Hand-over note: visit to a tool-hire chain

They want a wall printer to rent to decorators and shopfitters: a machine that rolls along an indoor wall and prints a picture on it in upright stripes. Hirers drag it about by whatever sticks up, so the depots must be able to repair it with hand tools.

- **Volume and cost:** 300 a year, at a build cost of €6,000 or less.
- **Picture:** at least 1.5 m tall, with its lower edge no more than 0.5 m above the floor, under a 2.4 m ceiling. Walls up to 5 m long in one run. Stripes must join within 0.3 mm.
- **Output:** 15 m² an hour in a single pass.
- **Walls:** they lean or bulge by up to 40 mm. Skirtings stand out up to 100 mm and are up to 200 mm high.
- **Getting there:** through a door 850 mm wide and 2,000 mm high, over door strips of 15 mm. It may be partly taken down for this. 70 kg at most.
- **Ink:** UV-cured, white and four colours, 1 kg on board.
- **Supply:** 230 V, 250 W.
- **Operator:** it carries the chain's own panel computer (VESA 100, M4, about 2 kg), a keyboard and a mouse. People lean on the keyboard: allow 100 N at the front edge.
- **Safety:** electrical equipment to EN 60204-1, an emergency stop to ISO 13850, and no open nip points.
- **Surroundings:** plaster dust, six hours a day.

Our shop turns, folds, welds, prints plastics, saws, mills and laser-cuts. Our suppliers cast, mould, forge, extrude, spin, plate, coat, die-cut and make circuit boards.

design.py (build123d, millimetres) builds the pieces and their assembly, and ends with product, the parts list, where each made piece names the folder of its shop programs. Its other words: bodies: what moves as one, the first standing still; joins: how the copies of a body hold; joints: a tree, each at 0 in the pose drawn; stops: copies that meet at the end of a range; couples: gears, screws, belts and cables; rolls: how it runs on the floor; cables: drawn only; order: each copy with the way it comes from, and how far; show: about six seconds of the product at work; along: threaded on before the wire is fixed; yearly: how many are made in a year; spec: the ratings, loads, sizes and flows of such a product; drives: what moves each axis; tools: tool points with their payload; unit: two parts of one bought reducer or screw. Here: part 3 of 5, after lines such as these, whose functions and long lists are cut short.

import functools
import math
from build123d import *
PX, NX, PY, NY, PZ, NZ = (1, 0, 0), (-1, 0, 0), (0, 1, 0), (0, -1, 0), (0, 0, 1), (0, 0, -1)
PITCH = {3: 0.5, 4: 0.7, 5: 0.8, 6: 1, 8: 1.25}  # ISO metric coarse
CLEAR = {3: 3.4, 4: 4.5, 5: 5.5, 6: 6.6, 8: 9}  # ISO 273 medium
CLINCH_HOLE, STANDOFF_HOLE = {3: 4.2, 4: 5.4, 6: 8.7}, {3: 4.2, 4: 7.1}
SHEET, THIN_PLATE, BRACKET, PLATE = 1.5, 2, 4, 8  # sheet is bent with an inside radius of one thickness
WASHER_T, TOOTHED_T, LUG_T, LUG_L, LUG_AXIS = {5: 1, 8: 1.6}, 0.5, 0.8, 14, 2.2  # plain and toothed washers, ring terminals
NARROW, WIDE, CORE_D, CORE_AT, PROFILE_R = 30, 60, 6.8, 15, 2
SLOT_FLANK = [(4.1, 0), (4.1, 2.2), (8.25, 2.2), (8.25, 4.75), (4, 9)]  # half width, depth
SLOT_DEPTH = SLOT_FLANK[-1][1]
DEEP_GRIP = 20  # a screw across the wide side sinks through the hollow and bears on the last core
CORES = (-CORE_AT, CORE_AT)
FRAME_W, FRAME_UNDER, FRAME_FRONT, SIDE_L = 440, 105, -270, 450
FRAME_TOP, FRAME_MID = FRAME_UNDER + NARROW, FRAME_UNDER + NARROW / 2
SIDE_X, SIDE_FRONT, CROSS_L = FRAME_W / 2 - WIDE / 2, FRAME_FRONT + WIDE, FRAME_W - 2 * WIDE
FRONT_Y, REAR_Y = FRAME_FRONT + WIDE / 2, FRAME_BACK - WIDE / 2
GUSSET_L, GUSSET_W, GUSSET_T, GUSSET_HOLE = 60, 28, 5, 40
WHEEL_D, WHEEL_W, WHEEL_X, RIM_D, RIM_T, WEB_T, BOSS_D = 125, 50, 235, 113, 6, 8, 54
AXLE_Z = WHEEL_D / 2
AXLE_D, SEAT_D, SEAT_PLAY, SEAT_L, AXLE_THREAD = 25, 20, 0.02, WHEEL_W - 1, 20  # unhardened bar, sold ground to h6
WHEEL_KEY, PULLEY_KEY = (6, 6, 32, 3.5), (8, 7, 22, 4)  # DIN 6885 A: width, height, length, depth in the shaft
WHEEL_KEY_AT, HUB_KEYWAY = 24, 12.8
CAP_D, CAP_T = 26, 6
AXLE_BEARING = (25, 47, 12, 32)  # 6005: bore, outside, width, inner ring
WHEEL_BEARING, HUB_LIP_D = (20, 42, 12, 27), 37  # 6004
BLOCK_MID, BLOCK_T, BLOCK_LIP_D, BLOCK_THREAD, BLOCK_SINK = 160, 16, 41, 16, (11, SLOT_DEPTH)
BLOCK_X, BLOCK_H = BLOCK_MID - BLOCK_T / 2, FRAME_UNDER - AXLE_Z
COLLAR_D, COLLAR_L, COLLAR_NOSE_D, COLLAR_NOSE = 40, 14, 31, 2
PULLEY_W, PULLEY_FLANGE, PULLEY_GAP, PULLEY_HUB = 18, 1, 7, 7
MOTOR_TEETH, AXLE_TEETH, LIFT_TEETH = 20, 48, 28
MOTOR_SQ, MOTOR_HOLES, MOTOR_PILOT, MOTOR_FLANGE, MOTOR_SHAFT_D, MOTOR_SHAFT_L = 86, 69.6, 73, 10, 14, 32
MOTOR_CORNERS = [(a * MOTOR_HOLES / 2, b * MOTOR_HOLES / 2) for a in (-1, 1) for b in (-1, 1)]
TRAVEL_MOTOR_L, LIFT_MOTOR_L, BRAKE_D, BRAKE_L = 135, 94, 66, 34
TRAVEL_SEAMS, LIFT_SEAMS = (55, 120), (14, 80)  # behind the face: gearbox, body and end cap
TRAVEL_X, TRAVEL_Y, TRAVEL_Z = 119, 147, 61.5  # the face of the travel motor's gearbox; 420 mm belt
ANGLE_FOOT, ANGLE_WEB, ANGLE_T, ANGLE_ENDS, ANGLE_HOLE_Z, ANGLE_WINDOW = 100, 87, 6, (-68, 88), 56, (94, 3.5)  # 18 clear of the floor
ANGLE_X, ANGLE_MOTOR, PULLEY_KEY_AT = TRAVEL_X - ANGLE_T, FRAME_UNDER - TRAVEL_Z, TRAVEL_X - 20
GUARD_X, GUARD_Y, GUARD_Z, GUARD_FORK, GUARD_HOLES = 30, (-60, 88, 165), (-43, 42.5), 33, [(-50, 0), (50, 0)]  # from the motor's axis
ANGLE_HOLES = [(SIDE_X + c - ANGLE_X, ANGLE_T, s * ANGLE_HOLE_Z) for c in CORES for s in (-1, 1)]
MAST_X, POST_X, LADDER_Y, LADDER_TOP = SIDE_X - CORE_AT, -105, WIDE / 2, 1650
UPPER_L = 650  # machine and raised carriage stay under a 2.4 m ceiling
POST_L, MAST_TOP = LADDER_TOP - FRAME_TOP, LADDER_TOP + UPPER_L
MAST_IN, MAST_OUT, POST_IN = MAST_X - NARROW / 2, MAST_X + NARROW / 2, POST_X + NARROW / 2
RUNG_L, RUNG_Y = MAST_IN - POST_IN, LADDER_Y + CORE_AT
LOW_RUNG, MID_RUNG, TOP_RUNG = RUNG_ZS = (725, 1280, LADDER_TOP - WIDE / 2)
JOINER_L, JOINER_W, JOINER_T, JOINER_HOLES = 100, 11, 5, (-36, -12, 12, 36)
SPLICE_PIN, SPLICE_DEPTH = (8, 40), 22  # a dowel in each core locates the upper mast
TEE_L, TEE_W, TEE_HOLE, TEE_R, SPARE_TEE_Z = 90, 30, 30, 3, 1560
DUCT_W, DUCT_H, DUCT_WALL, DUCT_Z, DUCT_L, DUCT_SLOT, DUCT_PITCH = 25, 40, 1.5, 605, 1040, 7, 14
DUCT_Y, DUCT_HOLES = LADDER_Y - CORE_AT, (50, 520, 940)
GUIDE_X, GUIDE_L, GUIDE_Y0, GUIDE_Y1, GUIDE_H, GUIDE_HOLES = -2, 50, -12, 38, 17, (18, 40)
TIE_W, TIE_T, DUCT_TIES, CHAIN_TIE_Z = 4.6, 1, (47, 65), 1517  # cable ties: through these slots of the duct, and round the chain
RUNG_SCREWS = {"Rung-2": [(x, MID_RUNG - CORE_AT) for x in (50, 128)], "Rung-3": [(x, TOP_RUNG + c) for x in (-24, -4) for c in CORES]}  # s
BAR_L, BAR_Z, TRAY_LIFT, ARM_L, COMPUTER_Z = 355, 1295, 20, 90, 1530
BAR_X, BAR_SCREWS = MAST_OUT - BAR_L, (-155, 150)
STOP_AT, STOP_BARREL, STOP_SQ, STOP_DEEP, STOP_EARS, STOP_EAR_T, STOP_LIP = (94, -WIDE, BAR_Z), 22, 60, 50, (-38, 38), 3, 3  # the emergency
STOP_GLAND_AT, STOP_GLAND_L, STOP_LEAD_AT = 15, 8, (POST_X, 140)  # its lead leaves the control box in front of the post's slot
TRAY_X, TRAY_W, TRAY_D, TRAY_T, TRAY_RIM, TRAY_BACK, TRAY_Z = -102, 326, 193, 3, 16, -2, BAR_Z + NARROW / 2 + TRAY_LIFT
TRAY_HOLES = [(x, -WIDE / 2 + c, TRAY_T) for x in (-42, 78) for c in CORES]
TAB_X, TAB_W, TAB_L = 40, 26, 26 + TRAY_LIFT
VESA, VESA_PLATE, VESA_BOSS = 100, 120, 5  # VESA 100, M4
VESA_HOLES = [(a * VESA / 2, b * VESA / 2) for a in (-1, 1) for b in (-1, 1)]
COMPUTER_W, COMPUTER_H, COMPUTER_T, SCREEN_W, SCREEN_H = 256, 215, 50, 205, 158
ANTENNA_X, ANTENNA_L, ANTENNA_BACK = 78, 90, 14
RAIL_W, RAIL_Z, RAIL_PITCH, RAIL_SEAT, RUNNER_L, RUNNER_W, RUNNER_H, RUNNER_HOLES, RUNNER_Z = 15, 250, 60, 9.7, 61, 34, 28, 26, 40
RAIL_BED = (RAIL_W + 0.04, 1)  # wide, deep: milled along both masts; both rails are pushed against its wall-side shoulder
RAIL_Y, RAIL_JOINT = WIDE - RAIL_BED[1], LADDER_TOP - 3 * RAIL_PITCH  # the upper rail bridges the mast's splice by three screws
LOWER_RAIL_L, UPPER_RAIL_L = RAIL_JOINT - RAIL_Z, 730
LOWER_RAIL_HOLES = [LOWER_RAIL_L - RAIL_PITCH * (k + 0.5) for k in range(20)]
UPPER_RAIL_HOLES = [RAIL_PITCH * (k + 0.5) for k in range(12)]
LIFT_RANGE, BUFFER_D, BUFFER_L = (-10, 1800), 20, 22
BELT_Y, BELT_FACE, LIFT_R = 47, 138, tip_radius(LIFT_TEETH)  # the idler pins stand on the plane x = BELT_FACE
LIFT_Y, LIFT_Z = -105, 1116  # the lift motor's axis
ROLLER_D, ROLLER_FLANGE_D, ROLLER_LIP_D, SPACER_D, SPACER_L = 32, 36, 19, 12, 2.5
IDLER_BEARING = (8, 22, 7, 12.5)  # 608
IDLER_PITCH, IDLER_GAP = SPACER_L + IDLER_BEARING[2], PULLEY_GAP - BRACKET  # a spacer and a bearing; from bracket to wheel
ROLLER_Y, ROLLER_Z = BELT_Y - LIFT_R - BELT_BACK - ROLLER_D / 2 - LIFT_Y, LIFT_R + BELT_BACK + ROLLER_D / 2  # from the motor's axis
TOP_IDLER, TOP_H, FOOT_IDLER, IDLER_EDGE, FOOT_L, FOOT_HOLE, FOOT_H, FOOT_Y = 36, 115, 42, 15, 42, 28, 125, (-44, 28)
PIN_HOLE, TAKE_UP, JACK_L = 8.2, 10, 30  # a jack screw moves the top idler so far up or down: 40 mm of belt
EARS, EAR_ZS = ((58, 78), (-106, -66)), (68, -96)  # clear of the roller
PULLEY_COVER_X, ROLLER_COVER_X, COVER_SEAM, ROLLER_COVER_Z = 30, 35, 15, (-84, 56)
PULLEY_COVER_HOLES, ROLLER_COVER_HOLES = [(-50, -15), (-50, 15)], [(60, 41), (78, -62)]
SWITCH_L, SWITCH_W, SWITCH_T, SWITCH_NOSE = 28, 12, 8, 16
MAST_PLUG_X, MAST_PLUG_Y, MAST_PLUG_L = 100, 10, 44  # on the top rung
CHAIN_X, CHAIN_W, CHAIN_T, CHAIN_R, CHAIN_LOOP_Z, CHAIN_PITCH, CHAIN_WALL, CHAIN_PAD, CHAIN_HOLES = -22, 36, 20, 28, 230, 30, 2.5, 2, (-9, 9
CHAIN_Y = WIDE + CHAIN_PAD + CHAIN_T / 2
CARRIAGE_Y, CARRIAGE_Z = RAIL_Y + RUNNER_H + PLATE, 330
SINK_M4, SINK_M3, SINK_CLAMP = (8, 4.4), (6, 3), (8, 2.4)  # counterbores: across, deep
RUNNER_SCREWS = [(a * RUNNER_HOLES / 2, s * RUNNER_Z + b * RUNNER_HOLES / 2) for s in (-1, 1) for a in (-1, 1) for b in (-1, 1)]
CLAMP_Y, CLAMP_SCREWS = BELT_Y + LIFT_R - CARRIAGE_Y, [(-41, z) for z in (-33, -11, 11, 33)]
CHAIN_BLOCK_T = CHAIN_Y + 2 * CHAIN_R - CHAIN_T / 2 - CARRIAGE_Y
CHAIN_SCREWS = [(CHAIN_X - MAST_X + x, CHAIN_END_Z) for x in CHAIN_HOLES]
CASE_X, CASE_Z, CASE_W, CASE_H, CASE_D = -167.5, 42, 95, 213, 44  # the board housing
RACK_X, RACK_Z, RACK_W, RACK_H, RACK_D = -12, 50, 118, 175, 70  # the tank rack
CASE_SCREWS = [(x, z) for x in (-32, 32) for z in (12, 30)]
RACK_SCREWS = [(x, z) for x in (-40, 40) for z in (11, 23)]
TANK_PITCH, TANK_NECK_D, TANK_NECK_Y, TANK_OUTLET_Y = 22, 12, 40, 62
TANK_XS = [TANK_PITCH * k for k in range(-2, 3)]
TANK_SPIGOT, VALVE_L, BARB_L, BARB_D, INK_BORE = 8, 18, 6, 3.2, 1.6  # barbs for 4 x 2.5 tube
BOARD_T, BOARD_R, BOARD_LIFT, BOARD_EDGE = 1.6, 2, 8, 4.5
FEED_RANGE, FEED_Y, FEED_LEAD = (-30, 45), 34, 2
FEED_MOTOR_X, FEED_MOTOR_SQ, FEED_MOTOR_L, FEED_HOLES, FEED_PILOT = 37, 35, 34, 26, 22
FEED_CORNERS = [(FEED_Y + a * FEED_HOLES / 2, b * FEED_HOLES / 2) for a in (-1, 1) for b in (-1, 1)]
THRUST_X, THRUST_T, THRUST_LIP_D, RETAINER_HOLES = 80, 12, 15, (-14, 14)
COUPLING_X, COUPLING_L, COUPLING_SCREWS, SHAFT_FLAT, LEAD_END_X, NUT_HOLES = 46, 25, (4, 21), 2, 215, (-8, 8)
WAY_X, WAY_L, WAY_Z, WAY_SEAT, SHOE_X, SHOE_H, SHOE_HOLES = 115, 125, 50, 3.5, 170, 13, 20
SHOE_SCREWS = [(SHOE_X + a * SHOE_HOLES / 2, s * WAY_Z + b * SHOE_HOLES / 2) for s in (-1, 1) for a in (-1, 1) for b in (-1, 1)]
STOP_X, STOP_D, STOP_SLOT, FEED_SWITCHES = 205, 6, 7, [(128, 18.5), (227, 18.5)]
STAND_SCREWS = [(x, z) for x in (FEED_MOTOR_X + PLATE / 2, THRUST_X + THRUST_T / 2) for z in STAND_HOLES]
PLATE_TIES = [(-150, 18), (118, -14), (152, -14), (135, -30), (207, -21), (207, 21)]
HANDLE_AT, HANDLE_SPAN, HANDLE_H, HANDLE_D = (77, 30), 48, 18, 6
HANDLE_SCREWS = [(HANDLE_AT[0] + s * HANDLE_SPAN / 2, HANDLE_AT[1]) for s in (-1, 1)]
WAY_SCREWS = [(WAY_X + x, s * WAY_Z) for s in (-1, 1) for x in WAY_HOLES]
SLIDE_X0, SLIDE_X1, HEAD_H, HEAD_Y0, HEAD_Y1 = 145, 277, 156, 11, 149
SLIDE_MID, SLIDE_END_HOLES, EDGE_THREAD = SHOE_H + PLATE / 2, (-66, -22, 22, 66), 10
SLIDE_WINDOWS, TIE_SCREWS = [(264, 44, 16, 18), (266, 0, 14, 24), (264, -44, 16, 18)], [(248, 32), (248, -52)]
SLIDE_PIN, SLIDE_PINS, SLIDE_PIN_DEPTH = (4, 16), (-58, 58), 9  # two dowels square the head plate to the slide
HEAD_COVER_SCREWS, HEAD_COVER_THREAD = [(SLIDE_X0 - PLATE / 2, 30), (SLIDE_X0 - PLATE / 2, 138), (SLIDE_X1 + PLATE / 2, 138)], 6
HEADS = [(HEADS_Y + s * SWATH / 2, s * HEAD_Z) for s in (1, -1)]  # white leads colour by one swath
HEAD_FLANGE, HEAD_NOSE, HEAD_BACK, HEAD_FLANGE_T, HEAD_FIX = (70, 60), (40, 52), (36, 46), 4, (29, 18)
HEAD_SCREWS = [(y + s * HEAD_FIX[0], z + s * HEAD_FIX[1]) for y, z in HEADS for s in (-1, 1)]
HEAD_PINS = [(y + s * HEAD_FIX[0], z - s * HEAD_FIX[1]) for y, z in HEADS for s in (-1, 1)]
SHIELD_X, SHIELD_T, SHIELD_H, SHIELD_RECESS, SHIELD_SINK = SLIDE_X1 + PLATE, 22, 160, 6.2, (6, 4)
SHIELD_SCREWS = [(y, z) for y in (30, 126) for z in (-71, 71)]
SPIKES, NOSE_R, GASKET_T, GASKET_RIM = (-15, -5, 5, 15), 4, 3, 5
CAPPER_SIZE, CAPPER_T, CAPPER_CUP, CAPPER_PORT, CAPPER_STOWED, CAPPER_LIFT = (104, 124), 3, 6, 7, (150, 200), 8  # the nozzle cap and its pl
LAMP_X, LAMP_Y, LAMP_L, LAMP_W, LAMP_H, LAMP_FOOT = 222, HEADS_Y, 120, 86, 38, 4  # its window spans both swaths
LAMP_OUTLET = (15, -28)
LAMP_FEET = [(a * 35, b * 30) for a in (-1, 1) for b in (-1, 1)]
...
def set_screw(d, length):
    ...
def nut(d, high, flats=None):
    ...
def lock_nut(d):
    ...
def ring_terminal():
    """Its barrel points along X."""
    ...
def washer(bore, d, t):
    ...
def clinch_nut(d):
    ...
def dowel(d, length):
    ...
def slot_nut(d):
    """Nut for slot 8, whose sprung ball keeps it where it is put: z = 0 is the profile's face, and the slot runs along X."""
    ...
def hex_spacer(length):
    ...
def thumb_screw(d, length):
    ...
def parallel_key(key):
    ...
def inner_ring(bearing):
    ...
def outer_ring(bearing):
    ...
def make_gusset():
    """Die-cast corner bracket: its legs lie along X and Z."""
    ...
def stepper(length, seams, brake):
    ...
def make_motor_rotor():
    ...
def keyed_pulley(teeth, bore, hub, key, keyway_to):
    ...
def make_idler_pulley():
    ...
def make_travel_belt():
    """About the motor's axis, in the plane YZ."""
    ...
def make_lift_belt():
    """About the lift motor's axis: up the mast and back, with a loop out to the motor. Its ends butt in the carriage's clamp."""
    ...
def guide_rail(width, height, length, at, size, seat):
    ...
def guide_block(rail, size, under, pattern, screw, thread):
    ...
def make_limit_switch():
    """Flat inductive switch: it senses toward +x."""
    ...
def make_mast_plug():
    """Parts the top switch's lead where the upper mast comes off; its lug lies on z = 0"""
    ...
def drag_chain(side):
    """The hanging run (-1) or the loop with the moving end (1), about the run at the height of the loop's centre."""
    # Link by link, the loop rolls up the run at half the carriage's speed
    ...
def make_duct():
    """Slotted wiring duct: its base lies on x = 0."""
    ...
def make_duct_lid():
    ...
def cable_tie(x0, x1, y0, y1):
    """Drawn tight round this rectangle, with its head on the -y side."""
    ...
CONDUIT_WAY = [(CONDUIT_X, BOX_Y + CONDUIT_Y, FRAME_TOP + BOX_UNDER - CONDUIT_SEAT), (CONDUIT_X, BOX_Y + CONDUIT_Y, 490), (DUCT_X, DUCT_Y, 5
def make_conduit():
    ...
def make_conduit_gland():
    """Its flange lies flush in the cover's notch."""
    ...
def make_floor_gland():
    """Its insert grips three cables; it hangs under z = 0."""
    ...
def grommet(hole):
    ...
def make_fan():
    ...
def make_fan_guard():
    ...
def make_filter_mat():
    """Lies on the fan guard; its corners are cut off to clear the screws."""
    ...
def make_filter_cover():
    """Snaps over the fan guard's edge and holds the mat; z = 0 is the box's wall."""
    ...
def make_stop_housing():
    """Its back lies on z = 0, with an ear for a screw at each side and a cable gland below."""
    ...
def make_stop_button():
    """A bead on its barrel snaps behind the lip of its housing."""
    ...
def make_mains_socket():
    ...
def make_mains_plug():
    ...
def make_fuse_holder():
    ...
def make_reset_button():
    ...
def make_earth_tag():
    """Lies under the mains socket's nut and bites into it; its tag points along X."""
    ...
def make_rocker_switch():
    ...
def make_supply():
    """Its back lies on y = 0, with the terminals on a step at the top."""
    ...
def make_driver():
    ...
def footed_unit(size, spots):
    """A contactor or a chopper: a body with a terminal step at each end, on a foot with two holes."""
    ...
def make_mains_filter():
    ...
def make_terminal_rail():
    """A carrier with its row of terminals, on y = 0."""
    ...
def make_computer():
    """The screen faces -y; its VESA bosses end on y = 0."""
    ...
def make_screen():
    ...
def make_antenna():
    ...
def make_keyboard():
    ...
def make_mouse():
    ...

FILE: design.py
def barb(point, way):
    """A barb for the ink tube, standing on this point."""
    crest = BARB_D / 2
    with BuildPart(mode=Mode.PRIVATE) as part:
        turned([(0, 0), (crest - 0.3, 0), (crest - 0.3, 2), (crest, 2), (crest, BARB_L - 2), (crest - 0.5, BARB_L), (0, BARB_L)])
    add(facing(point, way) * part.part)


def make_ink_valve():
    """Screws onto a tank's spigot and hangs under z = 0; its handle is toward +y."""
    with BuildPart() as part:
        pegs([(0, 0, 0)], NZ, 10, VALVE_L)
        pegs([(0, -6, -12)], PY, 7, 15)
        brick(-1.5, 1.5, 9, 13, -20, -6)
        barb((0, 0, -VALVE_L), NZ)
        holes([(0, 0, 0)], NZ, 6, TANK_SPIGOT - SHEET)
        holes([(0, 0, 0)], NZ, INK_BORE, VALVE_L + BARB_L)
    return part.part


def tank_cap(stirrer):
    with BuildPart() as part:
        turned([(TANK_NECK_D / 2, 0), (9.5, 0), (9.5, 12), (8.5, 13), (0, 13), (0, 9.7), (TANK_NECK_D / 2, 9.7)])
        if stirrer:
            pegs([(0, 0, 13)], PZ, 16, 18)
            pegs([(0, 0, 10)], NZ, 3, 160)
            brick(-4, 4, -0.5, 0.5, -160, -135)
            holes([(0, 3, 9)], PZ, 1, 3)  # its vent leaves sideways, under the motor
            holes([(0, 2.5, 11.3)], PY, 1, 8)
        else:
            Hole(0.5)
    return part.part


def make_print_head():
    """Its flange lies on x = 0 and its nozzles face +x."""
    with BuildPart() as part:
        extrude(panes([(0, 0)], HEAD_FLANGE, 5, Plane.YZ), amount=HEAD_FLANGE_T)
        extrude(panes([(0, 0)], HEAD_NOSE, NOSE_R, Plane.YZ), amount=SHIELD_T - 1.5)
        extrude(panes([(0, 0)], (33, 45), 1, Plane.YZ), amount=SHIELD_T - 0.5)
        extrude(panes([(0, 0)], HEAD_BACK, 4, Plane.YZ), amount=-15)
        pegs([(-15, 6, z) for z in SPIKES], NX, 3, 8)
        holes([(-15, 6, z) for z in SPIKES], NX, INK_BORE, 8)
        for spots, d in ((HEAD_SCREWS[:2], CLEAR[3]), (HEAD_PINS[:2], 3.05)):
            holes(on_x(0, shifted(spots, [-v for v in HEADS[0]])), PX, d, HEAD_FLANGE_T)
    return part.part


def make_damper():
    with BuildPart() as part:
        extrude(panes([(-18, 0)], (36, 20), 4), amount=4, both=True)
        barb((-36, 0, 0), NX)
        holes([(0, 0, 0)], NX, 3, 8)
        holes([(0, 0, 0)], NX, INK_BORE, 36 + BARB_L)
    return part.part


def make_manifold():
    """Shares the white ink among the four dampers of one head; it pushes onto their inlets from -x."""
    with BuildPart() as part:
        extrude(panes([(0, 0)], (10, 40), 4, Plane.YZ), amount=-12)
        barb((-12, 0, SPIKES[0]), NX)
        holes([(0, 0, z) for z in SPIKES], NX, BARB_D, 7)
        brick(-9, -6, -1, 1, SPIKES[0] - 1, SPIKES[-1] + 1, Mode.SUBTRACT)
        holes([(-8, 0, SPIKES[0])], NX, INK_BORE, 4 + BARB_L)
    return part.part


def make_capping_cup():
    """Its back lies on z = 0. Its lip seals on a head's nose, round the nozzle plate; its port takes a Luer syringe."""
    with BuildPart() as part:
        extrude(panes([(0, 0)], [side - 1 for side in HEAD_NOSE], NOSE_R), amount=-CAPPER_CUP)
        extrude(panes([(0, 0)], [side - 5 for side in HEAD_NOSE], 2, Plane.XY.offset(-2)), amount=-CAPPER_CUP, mode=Mode.SUBTRACT)
        pegs([(0, 0, 0)], PZ, CAPPER_PORT, 10)
        holes([(0, 0, 10)], NZ, 4.2, 7)
        Hole(INK_BORE / 2)
    return part.part


def make_wall_sensor():
    """Its lead leaves at z = 0."""
    with BuildPart() as part:
        turned([(0, 0), (4, 0), (4, 6), (SENSOR_D / 2, 6), (SENSOR_D / 2, SENSOR_L), (0, SENSOR_L)])
    return part.part


def make_handle():
    """A bow that stands on z = 0."""
    half = HANDLE_SPAN / 2
    with BuildPart() as part:
        with BuildLine(Plane.XZ) as way:
            FilletPolyline((-half, 0), (-half, HANDLE_H), (half, HANDLE_H), (half, 0), radius=8)
        with BuildSketch():
            with Locations((-half, 0)):
                Circle(HANDLE_D / 2)
        sweep(path=way.line)
        holes([(s * half, 0, 0) for s in (-1, 1)], PZ, 3, 7)
    return part.part


def make_tie_mount():
    with BuildPart() as part:
        extrude(panes([(0, 0)], (12, 16), 2), amount=9)
        holes([(0, 0, 0)], PZ, 4, 5)
        brick(-6, 6, -2.5, 2.5, 6, 7.5, Mode.SUBTRACT)
    return part.part


def make_lamp():
    """Its feet stand on z = 0 and its window faces +x."""
    top, end = LAMP_FOOT + LAMP_H, LAMP_L / 2
    with BuildPart() as part:
        extrude(outline([(-end, LAMP_FOOT), (end, LAMP_FOOT), (end, top - 4), (end - 4, top), (-end, top)], Plane.XZ), amount=LAMP_W / 2, both=True)
        with Locations(*[(x, 0, top) for x in (-34, 18, 26, 34, 42, 50)]):
            Box(3, LAMP_W - 8, 6, mode=Mode.SUBTRACT)
        brick(end - 1.5, end, 6 - LAMP_W / 2, LAMP_W / 2 - 6, LAMP_FOOT + 8, top - 8, Mode.SUBTRACT)
        pegs(on_z(0, LAMP_FEET), PZ, 10, LAMP_FOOT)
        holes(on_z(0, LAMP_FEET), PZ, 4, 8)
        pegs(on_z(LAMP_FOOT, [LAMP_OUTLET]), NZ, 8, 8)
        pegs([(end - 7, -LAMP_W / 2, LAMP_FOOT + z) for z in (8, 20)], NY, 5.5, 1.5)
    return part.part


# Where the pieces stand

CARRIAGE_AT, BOX_AT, GUARD_AT = (MAST_X, CARRIAGE_Y, CARRIAGE_Z), (0, BOX_Y, FRAME_TOP), (ANGLE_X, TRAVEL_Y, TRAVEL_Z)
CASE_AT, RACK_AT = shifted([(CASE_X, 0, CASE_Z), (RACK_X, 0, RACK_Z)], CARRIAGE_AT)
DRIVE_AT, TRAY_AT, COMPUTER_AT = (BELT_FACE, LIFT_Y, LIFT_Z), (TRAY_X, 0, TRAY_Z), (POST_X, -ARM_L - BRACKET, COMPUTER_Z)
CARRIAGE, BOX, CASE, RACK, DRIVE, COMPUTER = (Pos(*at) for at in (CARRIAGE_AT, BOX_AT, CASE_AT, RACK_AT, DRIVE_AT, COMPUTER_AT))
SIDES = (-1, 1)
CORNERS = [(side, y) for y in (FRONT_Y, REAR_Y) for side in SIDES]
TRAVEL_MOTOR, LIFT_MOTOR = facing((TRAVEL_X, TRAVEL_Y, TRAVEL_Z), NX, PZ), facing((BELT_FACE - BRACKET, LIFT_Y, LIFT_Z), PX, PZ)
AXLE_PULLEY = facing((TRAVEL_X - PULLEY_GAP, REAR_Y, AXLE_Z), NX, PZ)
BELT_X = BELT_FACE + IDLER_GAP + PULLEY_W / 2
IDLERS = {"top idler": (BELT_Y, MAST_TOP - TOP_IDLER), "foot idler": (BELT_Y, FRAME_TOP + FOOT_IDLER),
          "upper roller": (LIFT_Y + ROLLER_Y, LIFT_Z + ROLLER_Z), "lower roller": (LIFT_Y + ROLLER_Y, LIFT_Z - ROLLER_Z)}
IDLER_PLACES = [facing((BELT_FACE, y, z), PX) for y, z in IDLERS.values()]
IDLER_SPACERS = [place * Pos(0, 0, k * IDLER_PITCH) for place in IDLER_PLACES for k in (0, 1)]
IDLER_BEARINGS = [place * Pos(0, 0, SPACER_L) for place in IDLER_SPACERS]
BUFFER_ZS = [CARRIAGE_Z + end + s * (RUNNER_Z + RUNNER_L / 2 + BUFFER_D / 2) for end, s in zip(LIFT_RANGE, (-1, 1))]
LIFT_SWITCH_ZS = (300, CARRIAGE_Z + LIFT_RANGE[1] + 30)
JOINERS = [((MAST_X, 0, LADDER_TOP), NY)] + [((MAST_OUT, LADDER_Y + c, LADDER_TOP), PX) for c in CORES]
JOINER_DEEP = SLOT_FLANK[1][1]
DAMPERS, DAMPER_X = [(y + 6, z + spike) for y, z in HEADS for spike in SPIKES], SHIELD_X - 15  # white on the upper head, which leads; four colours on the lower
MANIFOLD_AT = (DAMPER_X - 37, DAMPERS[0][0], HEADS[0][1])
TOP_PIN_AT, MAST_PLUG_AT = (BELT_FACE, *IDLERS["top idler"]), (MAST_PLUG_X, RUNG_Y, LADDER_TOP)
SENSOR_BRACKETS = [CARRIAGE * Pos(SENSOR_X, 0, 0) * Rot(0, turn, 0) for turn in (0, 180)]
SENSOR_TAIL, WALL_SENSORS, VALVE_Z = SENSOR_X - SENSOR_BACK, [(SENSOR_Y, s * SENSOR_Z) for s in (1, -1)], -0.5
CAPPER_X = -FRAME_W / 2 - CAPPER_LIFT
CAPPER = BOX * facing((CAPPER_X, *CAPPER_STOWED), NX, NY)
# Each gusset: its corner, and for each leg the way it points and the profile it lies on
GUSSETS = [((s * CROSS_L / 2, y, FRAME_MID), ((-s, 0, 0), "Cross member-1"), (way, side)) for s, side in ((1, "Side member-1"), (-1, "Side member-2")) for y, way in ((0, NY), (WIDE, PY))]
GUSSETS += [((MAST_X, WIDE, FRAME_TOP), (PY, "Side member-1"), (PZ, "Lower mast-1")),
            ((POST_IN, RUNG_Y, LOW_RUNG + WIDE / 2), (PX, "Rung-1"), (PZ, "Post-1")),
            ((MAST_IN, RUNG_Y, TOP_RUNG - WIDE / 2), (NX, "Rung-3"), (NZ, "Lower mast-1"))]
GUSSET_PLACES = [facing(corner, second[0], first[0]) for corner, first, second in GUSSETS]


def on_axle(side, y, x, turn=PZ):
    return facing((side * x, y, AXLE_Z), (side, 0, 0), turn)


def on_feed(x):
    return CARRIAGE * facing((x, FEED_Y, 0), PX, PZ)


def on_front(at, out=0):
    return BOX * facing((at[0], -out, at[1]), NY)


def on_back(at, out=0):
    return BOX * facing((at[0], BOX_D + out, at[1]), PY)


# Screws, nuts and pins. Each set has a name, for the order of assembly.
# The frame's M8 screws (20 N m), set screws, the wheels' end screws and the screws on carriage and head box go in with medium threadlocker.

SLOT_WAY = {"Side member": (PY, SIDE_L), "Cross member": (PX, CROSS_L), "Lower mast": (PZ, POST_L), "Upper mast": (PZ, UPPER_L),
            "Post": (PZ, POST_L), "Rung": (PX, RUNG_L), "Tray bar": (PX, BAR_L)}
HARDWARE, PRESSED = [], []
BLACK_PAINT, BLACK_ANODISED = "#25262a paint", "#1e1f22 anodised aluminium"


def fasten(name, piece, out, points, at=(0, 0, 0), body="frame", pressed_in=None, along=None):
    """Copies of a standard part whose z axes point out."""
    for point in shifted(points, at):
        copy = f"{piece}-{sum(item['piece'] == piece for item in HARDWARE) + 1}"
        HARDWARE.append({"set": name, "piece": piece, "copy": copy, "body": body, "out": out, "place": facing(point, out, along)})
        if pressed_in:
            PRESSED.append([copy, pressed_in, "press"])


def slot_nuts(host, size, out, points, at=(0, 0, 0)):
    fasten(host, f"Slot nut M{size}", out, points, at, along=SLOT_WAY[host[:-2]][0])


def into_slot(name, piece, host, out, grip, points, at=(0, 0, 0)):
    """Screws into slot nuts; the points lie on the profile's face."""
    fasten(name, piece, out, shifted(points, [grip * v for v in out]), at)
    slot_nuts(host, int(piece.split(" M")[1][0]), out, points, at)


def earth_stud(name, host, out, point, lead):
    """A stud with one ring terminal, whose barrel points along lead; the coat is masked under its toothed washer."""
    fasten(name, "Earth stud M4x12", out, [point], BOX_AT, pressed_in=host)
    for piece, level in (("Toothed washer M4", SHEET), ("Ring terminal M4", SHEET + TOOTHED_T), ("Lock nut M4", SHEET + TOOTHED_T + LUG_T)):
        fasten(name, piece, out, shifted([point], [level * v for v in out]), BOX_AT, along=lead)


for y, out in ((SIDE_FRONT - DEEP_GRIP, NY), (SIDE_FRONT + SIDE_L + DEEP_GRIP, PY)):
    fasten("frame", "Cap screw M8x40", out, [(s * SIDE_X + c, y, FRAME_MID) for s in (-1, 1) for c in CORES])
for k, (corner, *legs) in enumerate(GUSSETS):
    for (way, host), (out, _) in zip(legs, legs[::-1]):
        into_slot("base gussets" if k < 4 else "ladder gussets", "Cap screw M6x12", host, out, GUSSET_T, [[GUSSET_HOLE * v for v in way]], corner)
fasten("blocks", "Cap screw M6x35", PZ, [(side * BLOCK_MID, y + c, FRAME_TOP - BLOCK_SINK[1]) for side, y in CORNERS for c in CORES])
fasten("front axle", "Set screw M6x16", NZ, [(side * BLOCK_MID, FRONT_Y, AXLE_Z - AXLE_D / 2 - 16) for side in SIDES])
for name, y, body in (("rear collars", REAR_Y, "rear axle"), ("front collars", FRONT_Y, "frame")):
    fasten(name, "Set screw M6x8", NZ, [(side * (BLOCK_X - COLLAR_L + COLLAR_SCREW_Z), y, AXLE_Z - AXLE_D / 2 - 8) for side in SIDES], body=body)
for side, y in CORNERS:
    fasten("wheels", "Countersunk screw M8x25", (side, 0, 0), [(side * (WHEEL_X + WHEEL_W + CAP_T), y, AXLE_Z)], body="rear axle" if y == REAR_Y else "frame")
HUB_SCREW = PULLEY_GAP + PULLEY_W + PULLEY_HUB / 2
fasten("axle pulley", "Set screw M4x6", NZ, [(TRAVEL_X - HUB_SCREW, REAR_Y, AXLE_Z - AXLE_D / 2 - 6)], body="rear axle")
for name, (x, y, z), way, plate in (("travel", (TRAVEL_X, TRAVEL_Y, TRAVEL_Z), -1, ANGLE_T), ("lift", (BELT_FACE - BRACKET, LIFT_Y, LIFT_Z), 1, BRACKET)):
    fasten(f"{name} motor", "Cap screw M5x25", (-way, 0, 0), on_x(-way * MOTOR_FLANGE, MOTOR_CORNERS), (x, y, z))
    fasten(f"{name} motor", "Washer M5", (way, 0, 0), on_x(way * plate, MOTOR_CORNERS), (x, y, z))
    fasten(f"{name} motor", "Lock nut M5", (way, 0, 0), on_x(way * (plate + WASHER_T[5]), MOTOR_CORNERS), (x, y, z))
    fasten(f"{name} pulley", "Set screw M4x6", NZ, [(x + way * HUB_SCREW, y, z - MOTOR_SHAFT_D / 2 - 6)], body=f"{name} rotor")
into_slot("motor angle", "Cap screw M6x14", "Side member-1", NZ, ANGLE_T, [(ANGLE_X + x, TRAVEL_Y + z, FRAME_UNDER) for x, _, z in ANGLE_HOLES])
fasten("guard spacers", f"Hex spacer M4x{GUARD_X}", NX, on_x(0, GUARD_HOLES), GUARD_AT)
fasten("belt guard", "Black screw M4x8", NX, on_x(-GUARD_X - SHEET, GUARD_HOLES), GUARD_AT)

fasten("posts", "Cap screw M8x40", NZ, [(x, LADDER_Y + c, FRAME_UNDER + SLOT_DEPTH) for x in (MAST_X, POST_X) for c in CORES])
fasten("rungs", "Cap screw M8x40", NX, [(POST_X - NARROW / 2 + SLOT_DEPTH, RUNG_Y, z + c) for z in RUNG_ZS for c in CORES])
fasten("rungs", "Cap screw M8x40", PX, [(MAST_OUT - SLOT_DEPTH, RUNG_Y, z + c) for z in (LOW_RUNG, MID_RUNG) for c in CORES])
for (at, out), (piece, length) in zip(JOINERS, (("Set screw M5x8", 8), ("Cap screw M5x10", 10), ("Cap screw M5x10", 10))):
    fasten("joining bars", piece, out, shifted([(0, 0, z) for z in JOINER_HOLES], [(length - SLOT_DEPTH) * v for v in out]), at)
fasten("splice", "Dowel 8x40", PZ, [(MAST_X, LADDER_Y + c, LADDER_TOP - SPLICE_PIN[1] / 2) for c in CORES], pressed_in="Lower mast-1")
for name, host, start, spots in (("lower rail", "Lower mast-1", RAIL_Z, LOWER_RAIL_HOLES[:1] + LOWER_RAIL_HOLES[1::2]), ("upper rail", "Lower mast-1", RAIL_JOINT, UPPER_RAIL_HOLES[:3]),
                                 ("upper rail", "Upper mast-1", RAIL_JOINT, UPPER_RAIL_HOLES[3:5] + UPPER_RAIL_HOLES[5::2])):
    into_slot(name, "Cap screw M4x16", host, PY, RAIL_SEAT - RAIL_BED[1], [(MAST_X, WIDE, start + z) for z in spots])
for host, buffer_z, switch_z in zip(("Lower mast-1", "Upper mast-1"), BUFFER_ZS, LIFT_SWITCH_ZS):
    into_slot(f"buffer on {host}", "Button screw M6x30", host, PY, BUFFER_L, [(MAST_X, WIDE, buffer_z)])
    into_slot("lift switches", "Button screw M3x16", host, NX, SWITCH_T, [(MAST_IN, RUNG_Y, switch_z)])
for (name, (y, z)), under in zip(IDLERS.items(), (BRACKET, 0, SHEET, SHEET)):
    fasten(name, "Lock nut M8", NX, [(BELT_FACE - BRACKET - under, y, z)])
fasten("jack", "Nut M6", PZ, [JACK_AT], TOP_PIN_AT)
fasten("jack", "Cap screw M6x30", PZ, [(BELT_X, BELT_Y, MAST_TOP + BRACKET + JACK_L)])
into_slot("mast plug", "Button screw M4x10", "Rung-3", PZ, 3, [MAST_PLUG_AT])
for host, spots in RUNG_SCREWS.items():
    into_slot("spare fixings", "Button screw M6x8", host, NY, 0, on_y(RUNG_Y - NARROW / 2, spots))
into_slot("spare bar fixings", "Button screw M6x8", "Tray bar-1", NY, 0, [(x, -WIDE, BAR_Z) for x in BAR_SCREWS])
into_slot("stop housing", "Button screw M4x10", "Tray bar-1", NY, STOP_EAR_T, [(x, 0, 0) for x in STOP_EARS], STOP_AT)
fasten("top bracket", "Button screw M8x20", PZ, [(MAST_X, LADDER_Y + c, MAST_TOP + BRACKET) for c in CORES])
into_slot("foot bracket", "Cap screw M6x12", "Cross member-1", PZ, BRACKET, FOOT_HOLES, (BELT_FACE, BELT_Y, FRAME_TOP))
into_slot("lift drive", "Cap screw M6x12", "Lower mast-1", NY, BRACKET, [(MAST_X, 0, LIFT_Z + z) for z in EAR_ZS])
for name, spots, length in (("pulley cover", PULLEY_COVER_HOLES, PULLEY_COVER_X), ("roller cover", ROLLER_COVER_HOLES, ROLLER_COVER_X)):
    fasten("cover spacers", f"Hex spacer M4x{length}", PX, on_x(0, spots), DRIVE_AT)
    fasten(name, "Black screw M4x8", PX, on_x(length + SHEET, spots), DRIVE_AT)
into_slot("duct", "Button screw M4x8", "Post-1", PX, DUCT_WALL, [(POST_IN, DUCT_Y, DUCT_Z + z) for z in DUCT_HOLES])
into_slot("chain guide", "Button screw M6x10", "Rung-1", PZ, THIN_PLATE, [(GUIDE_X + x, RUNG_Y, LOW_RUNG + WIDE / 2) for x in GUIDE_HOLES])
into_slot("chain", "Button screw M4x12", "Rung-3", PY, CHAIN_PAD + CHAIN_WALL, [(CHAIN_X + x, WIDE, TOP_RUNG - CORE_AT) for x in CHAIN_HOLES])

into_slot("tee plates", "Button screw M6x12", "Lower mast-1", PX, BRACKET, [(MAST_OUT, DUCT_Y, z + s * TEE_HOLE) for z in (BAR_Z, SPARE_TEE_Z) for s in (-1, 1)])
fasten("tee plates", "Button screw M8x20", PX, [(MAST_OUT + BRACKET, c - WIDE / 2, BAR_Z) for c in CORES])
fasten("tray bar", "Washer M8", NY, [(POST_X, -DEEP_GRIP, BAR_Z)])
into_slot("tray bar", "Cap screw M8x30", "Post-1", NY, DEEP_GRIP + WASHER_T[8], [(POST_X, 0, BAR_Z)])
fasten("tray spacers", f"Sleeve M6x{TRAY_LIFT}", PZ, [(x, y, -TRAY_LIFT) for x, y, _ in TRAY_HOLES], TRAY_AT)
into_slot("tray", "Button screw M6x30", "Tray bar-1", PZ, TRAY_LIFT + TRAY_T, [(x, y, -TRAY_LIFT) for x, y, _ in TRAY_HOLES], TRAY_AT)
into_slot("tray", "Thumb screw M6x10", "Tray bar-1", NY, TRAY_T, [(TRAY_X + TAB_X, -WIDE, BAR_Z)])
fasten("computer plate", "Button screw M8x20", NY, [(0, 0, c) for c in CORES], COMPUTER_AT)
fasten("computer", "Button screw M4x10", PY, on_y(BRACKET, VESA_HOLES), COMPUTER_AT)
fasten("computer arm", "Cap screw M8x40", PY, [(POST_X, DEEP_GRIP, COMPUTER_Z + c) for c in CORES])

CHASSIS, BACK = "Box chassis-1", "Box back-1"
fasten("chassis nuts", "Clinch nut M4", NZ, [(x, LID_EDGE, BOX_UNDER - SHEET) for x in LID_XS] + on_z(0, FLOOR_NUTS), BOX_AT, pressed_in=CHASSIS)
fasten("back nuts", "Clinch nut M4", NZ, [(x, BOX_D - LID_EDGE, BOX_UNDER - SHEET) for x in LID_XS], BOX_AT, pressed_in=BACK)
fasten("back nuts", "Standoff M3x8", NY, on_y(BOX_D, BACK_STANDOFFS), BOX_AT, pressed_in=BACK)
fasten("cover nut", "Clinch nut M6", NZ, on_z(BOX_UNDER, [LASER_AT]), BOX_AT, pressed_in="Box cover-1")
fasten("cover nut", f"Standoff M4x{CAPPER_LIFT}", NX, on_x(-FRAME_W / 2, CAPPER_STANDOFFS), BOX_AT, pressed_in="Box cover-1")
fasten("nozzle cap", "Thumb screw M4x16", NX, on_x(CAPPER_X - CAPPER_T, CAPPER_STANDOFFS), BOX_AT)
earth_stud("earth", CHASSIS, PZ, (*EARTH_AT, 0), NY)
earth_stud("earth", CHASSIS, PZ, (*BOND_AT, 0), PX)
earth_stud("earth", CHASSIS, PZ, (*SHELL_EARTH_AT, 0), NY)
earth_stud("back earth", BACK, NY, *on_y(BOX_D, [BACK_EARTH_AT]), PX)
earth_stud("cover earth", "Box cover-1", NZ, (*COVER_EARTH_AT, BOX_H), PX)
fasten("fan", "Button screw M4x35", NY, on_y(-GRILLE_T, shifted(FAN_CORNERS, FAN_AT)), BOX_AT)
fasten("fan", "Lock nut M4", PY, on_y(SHEET + FAN_T, shifted(FAN_CORNERS, FAN_AT)), BOX_AT)
fasten("supplies", "Button screw M4x6", NY, on_y(0, FRONT_HOLES[4:12]), BOX_AT)
fasten("terminals", "Button screw M4x10", NY, on_y(0, FRONT_HOLES[12:]), BOX_AT)
fasten("terminals", "Lock nut M4", PY, on_y(SHEET + 1, FRONT_HOLES[12:]), BOX_AT)
fasten("drivers", "Toothed washer M4", PZ, on_z(SHEET + 1, FILTER_NUTS), BOX_AT)
fasten("drivers", "Button screw M4x8", PZ, on_z(SHEET + DRIVER_FOOT, FOOT_NUTS) + on_z(SHEET + 1 + TOOTHED_T, FILTER_NUTS), BOX_AT)
fasten("floor gland", "Panel nut M25", PZ, on_z(SHEET, [FLOOR_GLAND_AT]), BOX_AT)
fasten("front fittings", "Panel nut M28", PY, on_y(SHEET + LUG_T, [INLET_AT]), BOX_AT)
fasten("back fittings", "Thin nut M12", NY, on_y(BOX_D - SHEET, [FUSE_AT, RESET_AT]), BOX_AT)
fasten("back fittings", "Panel nut M25", NZ, [(CONDUIT_X, CONDUIT_Y, BOX_UNDER - SHEET)], BOX_AT)
fasten("box boards", "Button screw M3x6", NY, on_y(BOX_D - BOARD_LIFT - BOARD_T, BACK_STANDOFFS), BOX_AT)
for side, host in ((-1, "Side member-2"), (1, "Side member-1")):
    for y, grip in ((FLOOR_SCREWS[0][1], SHEET), (FLOOR_SCREWS[2][1], 2 * SHEET)):
        into_slot(f"box floor {side}", "Button screw M6x10", host, PZ, grip, [(side * MAST_X, y, 0)], BOX_AT)
    into_slot("box cover", "Button screw M6x10", host, (side, 0, 0), SHEET, [(side * FRAME_W / 2, y, -NARROW / 2) for y in SKIRT_SCREWS], BOX_AT)
fasten("box cover", "Button screw M4x8", PZ, [(x, y, BOX_H) for x in LID_XS for y in (LID_EDGE, BOX_D - LID_EDGE)], BOX_AT)
fasten("laser", "Thin nut M12", NX, [(LASER_AT[0] + LASER_REACH - BRACKET, LASER_AT[1], BOX_H + LASER_H)], BOX_AT)
fasten("laser swivel", "Thumb screw M6x10", PZ, on_z(BOX_H + BRACKET, [LASER_AT]), BOX_AT)

on_carriage, on_head = (functools.partial(fasten, at=CARRIAGE_AT, body=body) for body in ("carriage", "head"))
on_carriage("carriage plate", "Cap screw M4x8", PY, on_y(-SINK_M4[1], RUNNER_SCREWS))
on_carriage("belt clamp", "Cap screw M4x30", PY, on_y(-SINK_CLAMP[1], CLAMP_SCREWS))
on_carriage("chain", "Button screw M4x35", PY, on_y(CHAIN_BLOCK_T + CHAIN_WALL, CHAIN_SCREWS))
on_carriage("feed rails", "Cap screw M3x12", PY, on_y(WAY_SEAT, WAY_SCREWS))
on_carriage("feed switches", "Button screw M3x16", PY, on_y(SWITCH_T, FEED_SWITCHES))
on_carriage("plate ties", "Button screw M4x12", NY, on_y(-PLATE, PLATE_TIES))
on_carriage("handle", "Cap screw M3x12", PY, on_y(0, HANDLE_SCREWS))
on_carriage("sensor brackets", "Button screw M4x10", PY, on_y(SENSOR_ARM_T, SENSOR_SCREWS))
for side, out in ((-1, NX), (1, PX)):
    on_carriage(f"sensor nuts {side}", "Thin nut M12", out, on_x(SENSOR_X + side * SENSOR_ARM_T / 2, WALL_SENSORS))
on_carriage("stop pin", "Dowel 6x28", PY, [(STOP_X, -PLATE, 0)], pressed_in="Carriage plate-1")
on_carriage("feed motor", "Cap screw M3x12", PX, on_x(FEED_MOTOR_X + PLATE, FEED_CORNERS))
on_carriage("retainer", "Cap screw M3x8", NX, [(THRUST_X - THIN_PLATE, FEED_Y, z) for z in RETAINER_HOLES])
on_carriage("lock nut", "Lock nut M6", NX, [(THRUST_X, FEED_Y, 0)], body="feed screw")
on_carriage("coupling", "Set screw M4x6", PY, [(COUPLING_X + x, FEED_Y + SHAFT_FLAT + 6, 0) for x in COUPLING_SCREWS], body="feed screw")
on_carriage("feed stands", "Cap screw M4x16", NY, on_y(-PLATE, STAND_SCREWS))
for name, at, size, screws, host in (("housing", CASE_AT, (CASE_W, CASE_H, CASE_D), CASE_SCREWS, "Board housing-1"), ("rack", RACK_AT, (RACK_W, RACK_H, RACK_D), RACK_SCREWS, "Tank rack-1")):
    on_carriage(name, "Button screw M4x8", PY, on_y(SHEET, screws), at=at)
    for side in (-1, 1):
        on_carriage(f"{name} nuts", "Clinch nut M3", (-side, 0, 0), [(side * (x - SHEET), y, z) for x, y, z in lid_screws(*size)], at=at, pressed_in=host)
        on_carriage(f"{name} lid", "Button screw M3x5", (side, 0, 0), [(side * (x + SHEET), y, z) for x, y, z in lid_screws(*size)], at=at)
on_carriage("housing nuts", "Standoff M3x8", PY, on_y(0, CASE_STANDOFFS), at=CASE_AT, pressed_in="Board housing-1")
on_carriage("carriage boards", "Button screw M3x6", PY, on_y(BOARD_LIFT + BOARD_T, CASE_STANDOFFS), at=CASE_AT)
on_head("slide plate", "Cap screw M3x8", PY, on_y(SHOE_H + PLATE - SINK_M3[1], SHOE_SCREWS))
on_head("end plate", "Cap screw M4x16", NX, [(SLIDE_X0 - PLATE, SLIDE_MID, z) for z in SLIDE_END_HOLES])
on_head("lead nut", "Cap screw M3x12", NX, [(SLIDE_X0 - PLATE - 4, FEED_Y, z) for z in NUT_HOLES])
on_head("tie mounts", "Button screw M4x12", NY, on_y(SHOE_H, TIE_SCREWS))
on_head("slide pins", "Dowel 4x16", PX, [(SLIDE_X1 - SLIDE_PIN_DEPTH, SLIDE_MID, z) for z in SLIDE_PINS], pressed_in="Slide plate-1")
on_head("head plate", "Cap screw M4x12", PX, [(SHIELD_X - SINK_M4[1], SLIDE_MID, z) for z in SLIDE_END_HOLES])
on_head("datum pins", "Dowel 3x10", PX, on_x(SHIELD_X - 6, HEAD_PINS), pressed_in="Head plate-1")
on_head("print heads", "Button screw M3x10", PX, on_x(SHIELD_X + HEAD_FLANGE_T, HEAD_SCREWS))
on_head("shield", "Cap screw M3x25", PX, on_x(SHIELD_X + SHIELD_T - SHIELD_SINK[1], SHIELD_SCREWS))
on_head("lamp", "Cap screw M4x8", NZ, on_z(HEAD_H / 2, shifted(LAMP_FEET, (LAMP_X, LAMP_Y))))
for side, out in ((1, PZ), (-1, NZ)):
    on_head("head cover", "Button screw M3x6", out, on_z(side * (HEAD_H / 2 + SHEET), HEAD_COVER_SCREWS))


def thread(d, start, end, male=False, pitch=None):
    return {"male": male, "d": d, "pitch": pitch or PITCH[d], "from": list(start), "to": list(end)}


def tapped_in(points, way, d, depth):
    return [thread(d, point, [p + depth * w for p, w in zip(point, way)]) for point in points]


def bought(name, finish, material, grams=None, threads=None):
    return {key: value for key, value in {"bought": name, "finish": finish, "material": material, "grams": grams, "threads": threads}.items() if value}


def standard(piece):
    """A standard part's shape, its entry in the product, and how far it travels on its way in."""
    kind, _, size = piece.rpartition(" ")
    d, length = (*map(int, size.lstrip("M").split("x")), 0)[:2]
    steel = "blackened steel" if d == 8 else "zinc steel"
    listed = lambda name, finish="zinc steel": {"bought": f"{name} {size}", "finish": finish}
    own = lambda name, threads, finish="zinc steel", material="steel": bought(f"{name} {size}", finish, material, threads=threads)
    return {
        "Cap screw": (lambda: cap_screw(d, length), listed("ISO4762", steel), length + 2),
        "Button screw": (lambda: button_screw(d, length), listed("ISO7380", steel), length + 2),
        "Black screw": (lambda: button_screw(d, length), listed("ISO7380", "blackened steel"), length + 2),
        "Countersunk screw": (lambda: countersunk_screw(d, length), listed("ISO10642"), length + 2),
        "Set screw": (lambda: set_screw(d, length), listed("ISO4026"), length + 6),
        "Thumb screw": (lambda: thumb_screw(d, length), own("knurled thumb screw DIN 464,", [thread(d, (0, 0, 0), (0, 0, -length), True, PITCH.get(d, 1))]), length + 2),
        "Nut": (lambda: nut(d, LOCK_NUT[d][0]), listed("ISO4032"), 8),
        "Lock nut": (lambda: lock_nut(d), listed("ISO10511"), 22 if d == 6 else 14),
        "Thin nut": (lambda: nut(d, d / 2), {"bought": f"ISO4035 {size}x1", "finish": "zinc steel"}, 3.5 * d),
        "Panel nut": (lambda: nut(d, 4, d + 5), own("panel lock nut, pitch 1,", [thread(d, (0, 0, 0), (0, 0, 4), pitch=1)]), 35),
        "Washer": (lambda: washer({5: 5.3, 8: 8.4}[d], 2 * d, WASHER_T[d]), listed("ISO7089"), 14),
        "Toothed washer": (lambda: washer(4.3, 8, TOOTHED_T), own("toothed lock washer DIN 6798 for", None), 14),
        "Ring terminal": (ring_terminal, own("crimp ring terminal on a 1.5 mm2 earth lead, for", None, "zinc steel", "copper"), 14),
        "Clinch nut": (lambda: clinch_nut(d), listed("CLINCH"), 4),
        "Standoff": (lambda: washer(d, STANDOFF_HOLE[d], length), listed("STANDOFF"), -length - 2),
        "Earth stud": (lambda: dowel(d, length), listed("STUD"), -length - 2),
        "Dowel": (lambda: dowel(d, length), listed("ISO2338", "steel"), max(10, length * (d == 8))),
        "Slot nut": (lambda: slot_nut(d), own("T-slot nut with sprung ball, slot 8,", [thread(d, (0, 0, -1.2), (0, 0, -7.3), pitch=PITCH.get(d, 1))]), 0),
        "Sleeve": (lambda: washer(CLEAR[d], 2.5 * d, length), own("spacer sleeve for", None, BLACK_ANODISED, "aluminium"), 5),
        "Hex spacer": (lambda: hex_spacer(length), own("hex spacer, male and female,", [thread(4, (0, 0, 0), (0, 0, -6), True), thread(4, (0, 0, length), (0, 0, length - 10))], "brass", "brass"), 8),
    }[kind]


def hardware(piece):
    shape = standard(piece)[0]()
    return [item["place"] * shape for item in HARDWARE if item["piece"] == piece]


def copies(shape, places):
    return [place * shape for place in places]


if __name__ == "__main__":
    rotor, tank_caps = make_motor_rotor(), [RACK * Pos(x, TANK_NECK_Y, RACK_H + 0.5) for x in TANK_XS]
    small_switch, gusset = make_limit_switch(), make_gusset()
    wheel_bearings = [on_axle(s, FRONT_Y, WHEEL_X + x) for s in SIDES for x in (0, WHEEL_W - WHEEL_BEARING[2])]
    assembly = Compound(children=[
        *copies(make_side_member(), [facing((s * SIDE_X, SIDE_FRONT, FRAME_MID), PY, (0, 0, s)) for s in (1, -1)]),  # Side member
        *copies(make_end_member(), [facing((s * FRAME_W / 2, y, FRAME_MID), (-s, 0, 0), PZ) for s, y in zip(SIDES, (FRONT_Y, REAR_Y))]),  # End member
        facing((-CROSS_L / 2, LADDER_Y, FRAME_MID), PX, PZ) * make_cross_member(),  # Cross member-1
        *copies(gusset, GUSSET_PLACES[:5]),  # Black gusset
        *copies(gusset, GUSSET_PLACES[5:]),  # Bright gusset
        on_axle(1, FRONT_Y, 0) * make_front_axle(),  # Front axle-1
        on_axle(1, REAR_Y, 0) * make_drive_axle(),  # Drive axle-1
        *copies(make_axle_block(), [Pos(s * BLOCK_X, FRONT_Y, AXLE_Z) * Rot(0, 0, 90 - 90 * s) for s in SIDES]),  # Axle block
        *copies(make_bearing_block(), [Pos(s * BLOCK_X, REAR_Y, AXLE_Z) * Rot(0, 0, 90 - 90 * s) for s in SIDES]),  # Bearing block
        *copies(outer_ring(AXLE_BEARING), [on_axle(s, REAR_Y, BLOCK_X) for s in SIDES]),  # Axle bearing outer ring
        *copies(inner_ring(AXLE_BEARING), [on_axle(s, REAR_Y, BLOCK_X) for s in SIDES]),  # Axle bearing inner ring
        *copies(make_collar(), [on_axle(s, y, BLOCK_X - COLLAR_L, NZ) for y in (REAR_Y, FRONT_Y) for s in SIDES]),  # Collar
        *copies(parallel_key(WHEEL_KEY), [on_axle(s, REAR_Y, WHEEL_X + WHEEL_KEY_AT) * Pos(SEAT_D / 2 - WHEEL_KEY[3], 0, 0) for s in SIDES]),  # Wheel key
        *copies(make_drive_hub(), [on_axle(s, REAR_Y, WHEEL_X) for s in SIDES]),  # Drive hub
        *copies(make_front_hub(), [on_axle(s, FRONT_Y, WHEEL_X) for s in SIDES]),  # Front hub
        *copies(outer_ring(WHEEL_BEARING), wheel_bearings),  # Wheel bearing outer ring
        *copies(inner_ring(WHEEL_BEARING), wheel_bearings),  # Wheel bearing inner ring
        *copies(make_wheel_spacer(), [on_axle(s, FRONT_Y, WHEEL_X + WHEEL_BEARING[2]) for s in SIDES]),  # Wheel spacer
        *copies(make_tyre(), [on_axle(s, y, WHEEL_X) for s, y in CORNERS]),  # Tyre
        *copies(make_wheel_cap(), [on_axle(s, y, WHEEL_X + WHEEL_W) for s, y in CORNERS]),  # Wheel cap
        on_axle(1, REAR_Y, PULLEY_KEY_AT) * Pos(AXLE_D / 2 - PULLEY_KEY[3], 0, 0) * parallel_key(PULLEY_KEY),  # Pulley key-1
        AXLE_PULLEY * keyed_pulley(AXLE_TEETH, AXLE_D, 40, 8, 15.8),  # Axle pulley-1
        facing((ANGLE_X, TRAVEL_Y, FRAME_UNDER), PY, PX) * make_motor_angle(),  # Motor angle-1
        TRAVEL_MOTOR * stepper(TRAVEL_MOTOR_L, TRAVEL_SEAMS, brake=False),  # Travel motor-1
        TRAVEL_MOTOR * rotor,  # Travel rotor-1
        TRAVEL_MOTOR * Pos(0, 0, PULLEY_GAP) * keyed_pulley(MOTOR_TEETH, MOTOR_SHAFT_D, 26, 5, 9.3),  # Travel pulley-1
        Pos(TRAVEL_X - PULLEY_GAP - PULLEY_W / 2, TRAVEL_Y, TRAVEL_Z) * make_travel_belt(),  # Travel belt-1
        Pos(*GUARD_AT) * make_belt_guard(),  # Belt guard-1
        Pos(MAST_X, LADDER_Y, FRAME_TOP) * make_lower_mast(),  # Lower mast-1
        Pos(MAST_X, LADDER_Y, LADDER_TOP) * make_upper_mast(),  # Upper mast-1
        Pos(POST_X, LADDER_Y, FRAME_TOP) * make_post(),  # Post-1
        *copies(make_rung(), [facing((POST_IN, RUNG_Y, z), PX, PY) for z in RUNG_ZS]),  # Rung
        *copies(make_joining_bar(), [facing(at, out, PZ) * Pos(0, 0, -JOINER_DEEP - JOINER_T / 2) for at, out in JOINERS]),  # Joining bar
        Pos(MAST_X, RAIL_Y, RAIL_Z) * guide_rail(RAIL_W, RAIL_W, LOWER_RAIL_L, LOWER_RAIL_HOLES, 4, RAIL_SEAT),  # Lower rail-1
        Pos(MAST_X, RAIL_Y, RAIL_JOINT) * guide_rail(RAIL_W, RAIL_W, UPPER_RAIL_L, UPPER_RAIL_HOLES, 4, RAIL_SEAT),  # Upper rail-1
        *copies(guide_block((RAIL_W, RAIL_W), (RUNNER_W, RUNNER_H, RUNNER_L), 4.3, RUNNER_HOLES, 4, 5), [Pos(MAST_X, RAIL_Y, CARRIAGE_Z + s * RUNNER_Z) for s in (-1, 1)]),  # Lift block
        *copies(washer(CLEAR[6], BUFFER_D, BUFFER_L), [facing((MAST_X, WIDE, z), PY) for z in BUFFER_ZS]),  # Buffer
        *copies(small_switch, [facing((MAST_IN, RUNG_Y, z), NX, PY) for z in LIFT_SWITCH_ZS]),  # Lift switch
        Pos(MAST_X, LADDER_Y, MAST_TOP) * make_top_bracket(),  # Top bracket-1
        Pos(*TOP_PIN_AT) * make_tension_plate(),  # Tension plate-1
        Pos(*MAST_PLUG_AT) * make_mast_plug(),  # Mast plug-1
        Pos(BELT_FACE, BELT_Y, FRAME_TOP) * make_foot_bracket(),  # Foot bracket-1
        DRIVE * make_lift_motor_plate(),  # Lift motor plate-1
        LIFT_MOTOR * stepper(LIFT_MOTOR_L, LIFT_SEAMS, brake=True),  # Lift motor-1
        LIFT_MOTOR * rotor,  # Lift rotor-1
        LIFT_MOTOR * Pos(0, 0, PULLEY_GAP) * keyed_pulley(LIFT_TEETH, MOTOR_SHAFT_D, 28, 5, 9.3),  # Lift pulley-1
        *copies(make_idler_pulley(), [place * Pos(0, 0, IDLER_GAP) for place in IDLER_PLACES[:2]]),  # Idler pulley
        *copies(make_roller(), [place * Pos(0, 0, IDLER_GAP) for place in IDLER_PLACES[2:]]),  # Roller
        *copies(outer_ring(IDLER_BEARING), IDLER_BEARINGS),  # Idler bearing outer ring
        *copies(inner_ring(IDLER_BEARING), IDLER_BEARINGS),  # Idler bearing inner ring
        *copies(make_idler_pin(), IDLER_PLACES),  # Idler pin
        *copies(make_idler_spacer(), IDLER_SPACERS),  # Idler spacer
        Pos(BELT_X, LIFT_Y, LIFT_Z) * make_lift_belt(),  # Lift belt-1
        DRIVE * make_pulley_cover(),  # Pulley cover-1
        DRIVE * make_roller_cover(),  # Roller cover-1
        DRIVE * make_nip_guard(),  # Nip guard-1

        Pos(POST_IN, DUCT_Y, DUCT_Z) * make_duct(),  # Duct-1
        Pos(POST_IN, DUCT_Y, DUCT_Z) * make_duct_lid(),  # Duct lid-1
        *copies(cable_tie(29, DUCT_H, -DUCT_W / 2, DUCT_W / 2), [Pos(POST_IN, DUCT_Y, DUCT_Z + DUCT_PITCH * slot) for slot in DUCT_TIES]),  # Duct tie
        Pos(*CONDUIT_WAY[0]) * make_conduit(),  # Conduit-1
        Pos(CHAIN_X, CHAIN_Y, CHAIN_LOOP_Z) * drag_chain(-1),  # Drag chain run-1
        Pos(CHAIN_X, CHAIN_Y, CHAIN_LOOP_Z) * drag_chain(1),  # Drag chain loop-1
        Pos(CHAIN_X, CHAIN_Y, CHAIN_TIE_Z) * cable_tie(-CHAIN_W / 2, CHAIN_W / 2, -CHAIN_T / 2, CHAIN_T / 2),  # Chain tie-1
        Pos(GUIDE_X, RUNG_Y, LOW_RUNG + WIDE / 2) * make_chain_guide(),  # Chain guide-1
        *copies(make_tee_plate(), [facing((MAST_OUT, DUCT_Y, z), PX, PY) for z in (BAR_Z, SPARE_TEE_Z)]),  # Tee plate
        facing((BAR_X, -WIDE / 2, BAR_Z), PX, PZ) * make_tray_bar(),  # Tray bar-1
        Pos(*TRAY_AT) * make_tray(),  # Tray-1
        Pos(TRAY_X - 36, -132, TRAY_Z + TRAY_T) * make_keyboard(),  # Keyboard-1
        Pos(TRAY_X + 126, -75, TRAY_Z + TRAY_T) * make_mouse(),  # Mouse-1
        facing((POST_X, 0, COMPUTER_Z), NY, PX) * make_computer_arm(),  # Computer arm-1
        facing((POST_X, -ARM_L, COMPUTER_Z), NY, PX) * make_computer_plate(),  # Computer plate-1
        COMPUTER * make_computer(),  # Computer-1
        COMPUTER * Pos(0, 2 - VESA_BOSS - COMPUTER_T, 0) * make_screen(),  # Screen-1
        *copies(make_antenna(), [COMPUTER * Pos(s * ANTENNA_X, -ANTENNA_BACK, COMPUTER_H / 2 - 2) for s in (-1, 1)]),  # Antenna
        BOX * make_box_chassis(),  # Box chassis-1
        BOX * make_box_back(),  # Box back-1
        BOX * make_box_cover(),  # Box cover-1
        on_front(FAN_AT, -SHEET) * make_fan(),  # Fan-1
        on_front(FAN_AT) * make_fan_guard(),  # Fan guard-1
        on_front(FAN_AT, GRILLE_T) * make_filter_mat(),  # Filter mat-1
        on_front(FAN_AT) * make_filter_cover(),  # Filter cover-1
        facing(STOP_AT, NY) * make_stop_housing(),  # Stop housing-1
        facing(STOP_AT, NY) * Pos(0, 0, STOP_DEEP) * make_stop_button(),  # Stop button-1
        on_front(INLET_AT) * make_mains_socket(),  # Mains socket-1
        on_front(INLET_AT) * make_mains_plug(),  # Mains plug-1
        on_front(INLET_AT, -SHEET - LUG_T) * make_earth_tag(),  # Earth tag-1
        on_back(FUSE_AT) * make_fuse_holder(),  # Fuse holder-1
        on_back(RESET_AT) * make_reset_button(),  # Reset button-1
        on_back(ROCKERS[0]) * make_rocker_switch(),  # Mains switch-1
        on_back(ROCKERS[1]) * make_rocker_switch(),  # Computer switch-1
        BOX * Pos(SUPPLY_XS[0], SHEET, SUPPLY_Z) * make_supply(),  # Logic supply-1
        BOX * Pos(SUPPLY_XS[1], SHEET, SUPPLY_Z) * make_supply(),  # Motor supply-1
        BOX * Pos(0, SHEET, TERMINAL_Z) * make_terminal_rail(),  # Terminal rail-1
        *copies(make_driver(), [BOX * Pos(x, DRIVER_Y, SHEET) for x in DRIVER_XS]),  # Stepper driver
        BOX * Pos(*FILTER_AT, SHEET) * make_mains_filter(),  # Mains filter-1
        BOX * Pos(*CONTACTOR_AT, SHEET) * footed_unit(CONTACTOR_SIZE, CONTACTOR_HOLES),  # Contactor-1
        BOX * Pos(*CHOPPER_AT, SHEET) * footed_unit(CHOPPER_SIZE, CHOPPER_HOLES),  # Brake chopper-1
        BOX * Pos(*FLOOR_GLAND_AT, 0) * make_floor_gland(),  # Floor gland-1
        BOX * Pos(*LASER_LEAD_AT, BOX_UNDER) * grommet(LASER_GROMMET_D),  # Lid grommet-1
        on_back(STOP_LEAD_AT, -SHEET) * grommet(LASER_GROMMET_D),  # Back grommet-1
        BOX * Pos(CONDUIT_X, CONDUIT_Y, BOX_UNDER) * make_conduit_gland(),  # Conduit gland-1
        on_front(CONTROL_AT, BOARD_LIFT - BOX_D) * make_control_board(),  # Control board-1
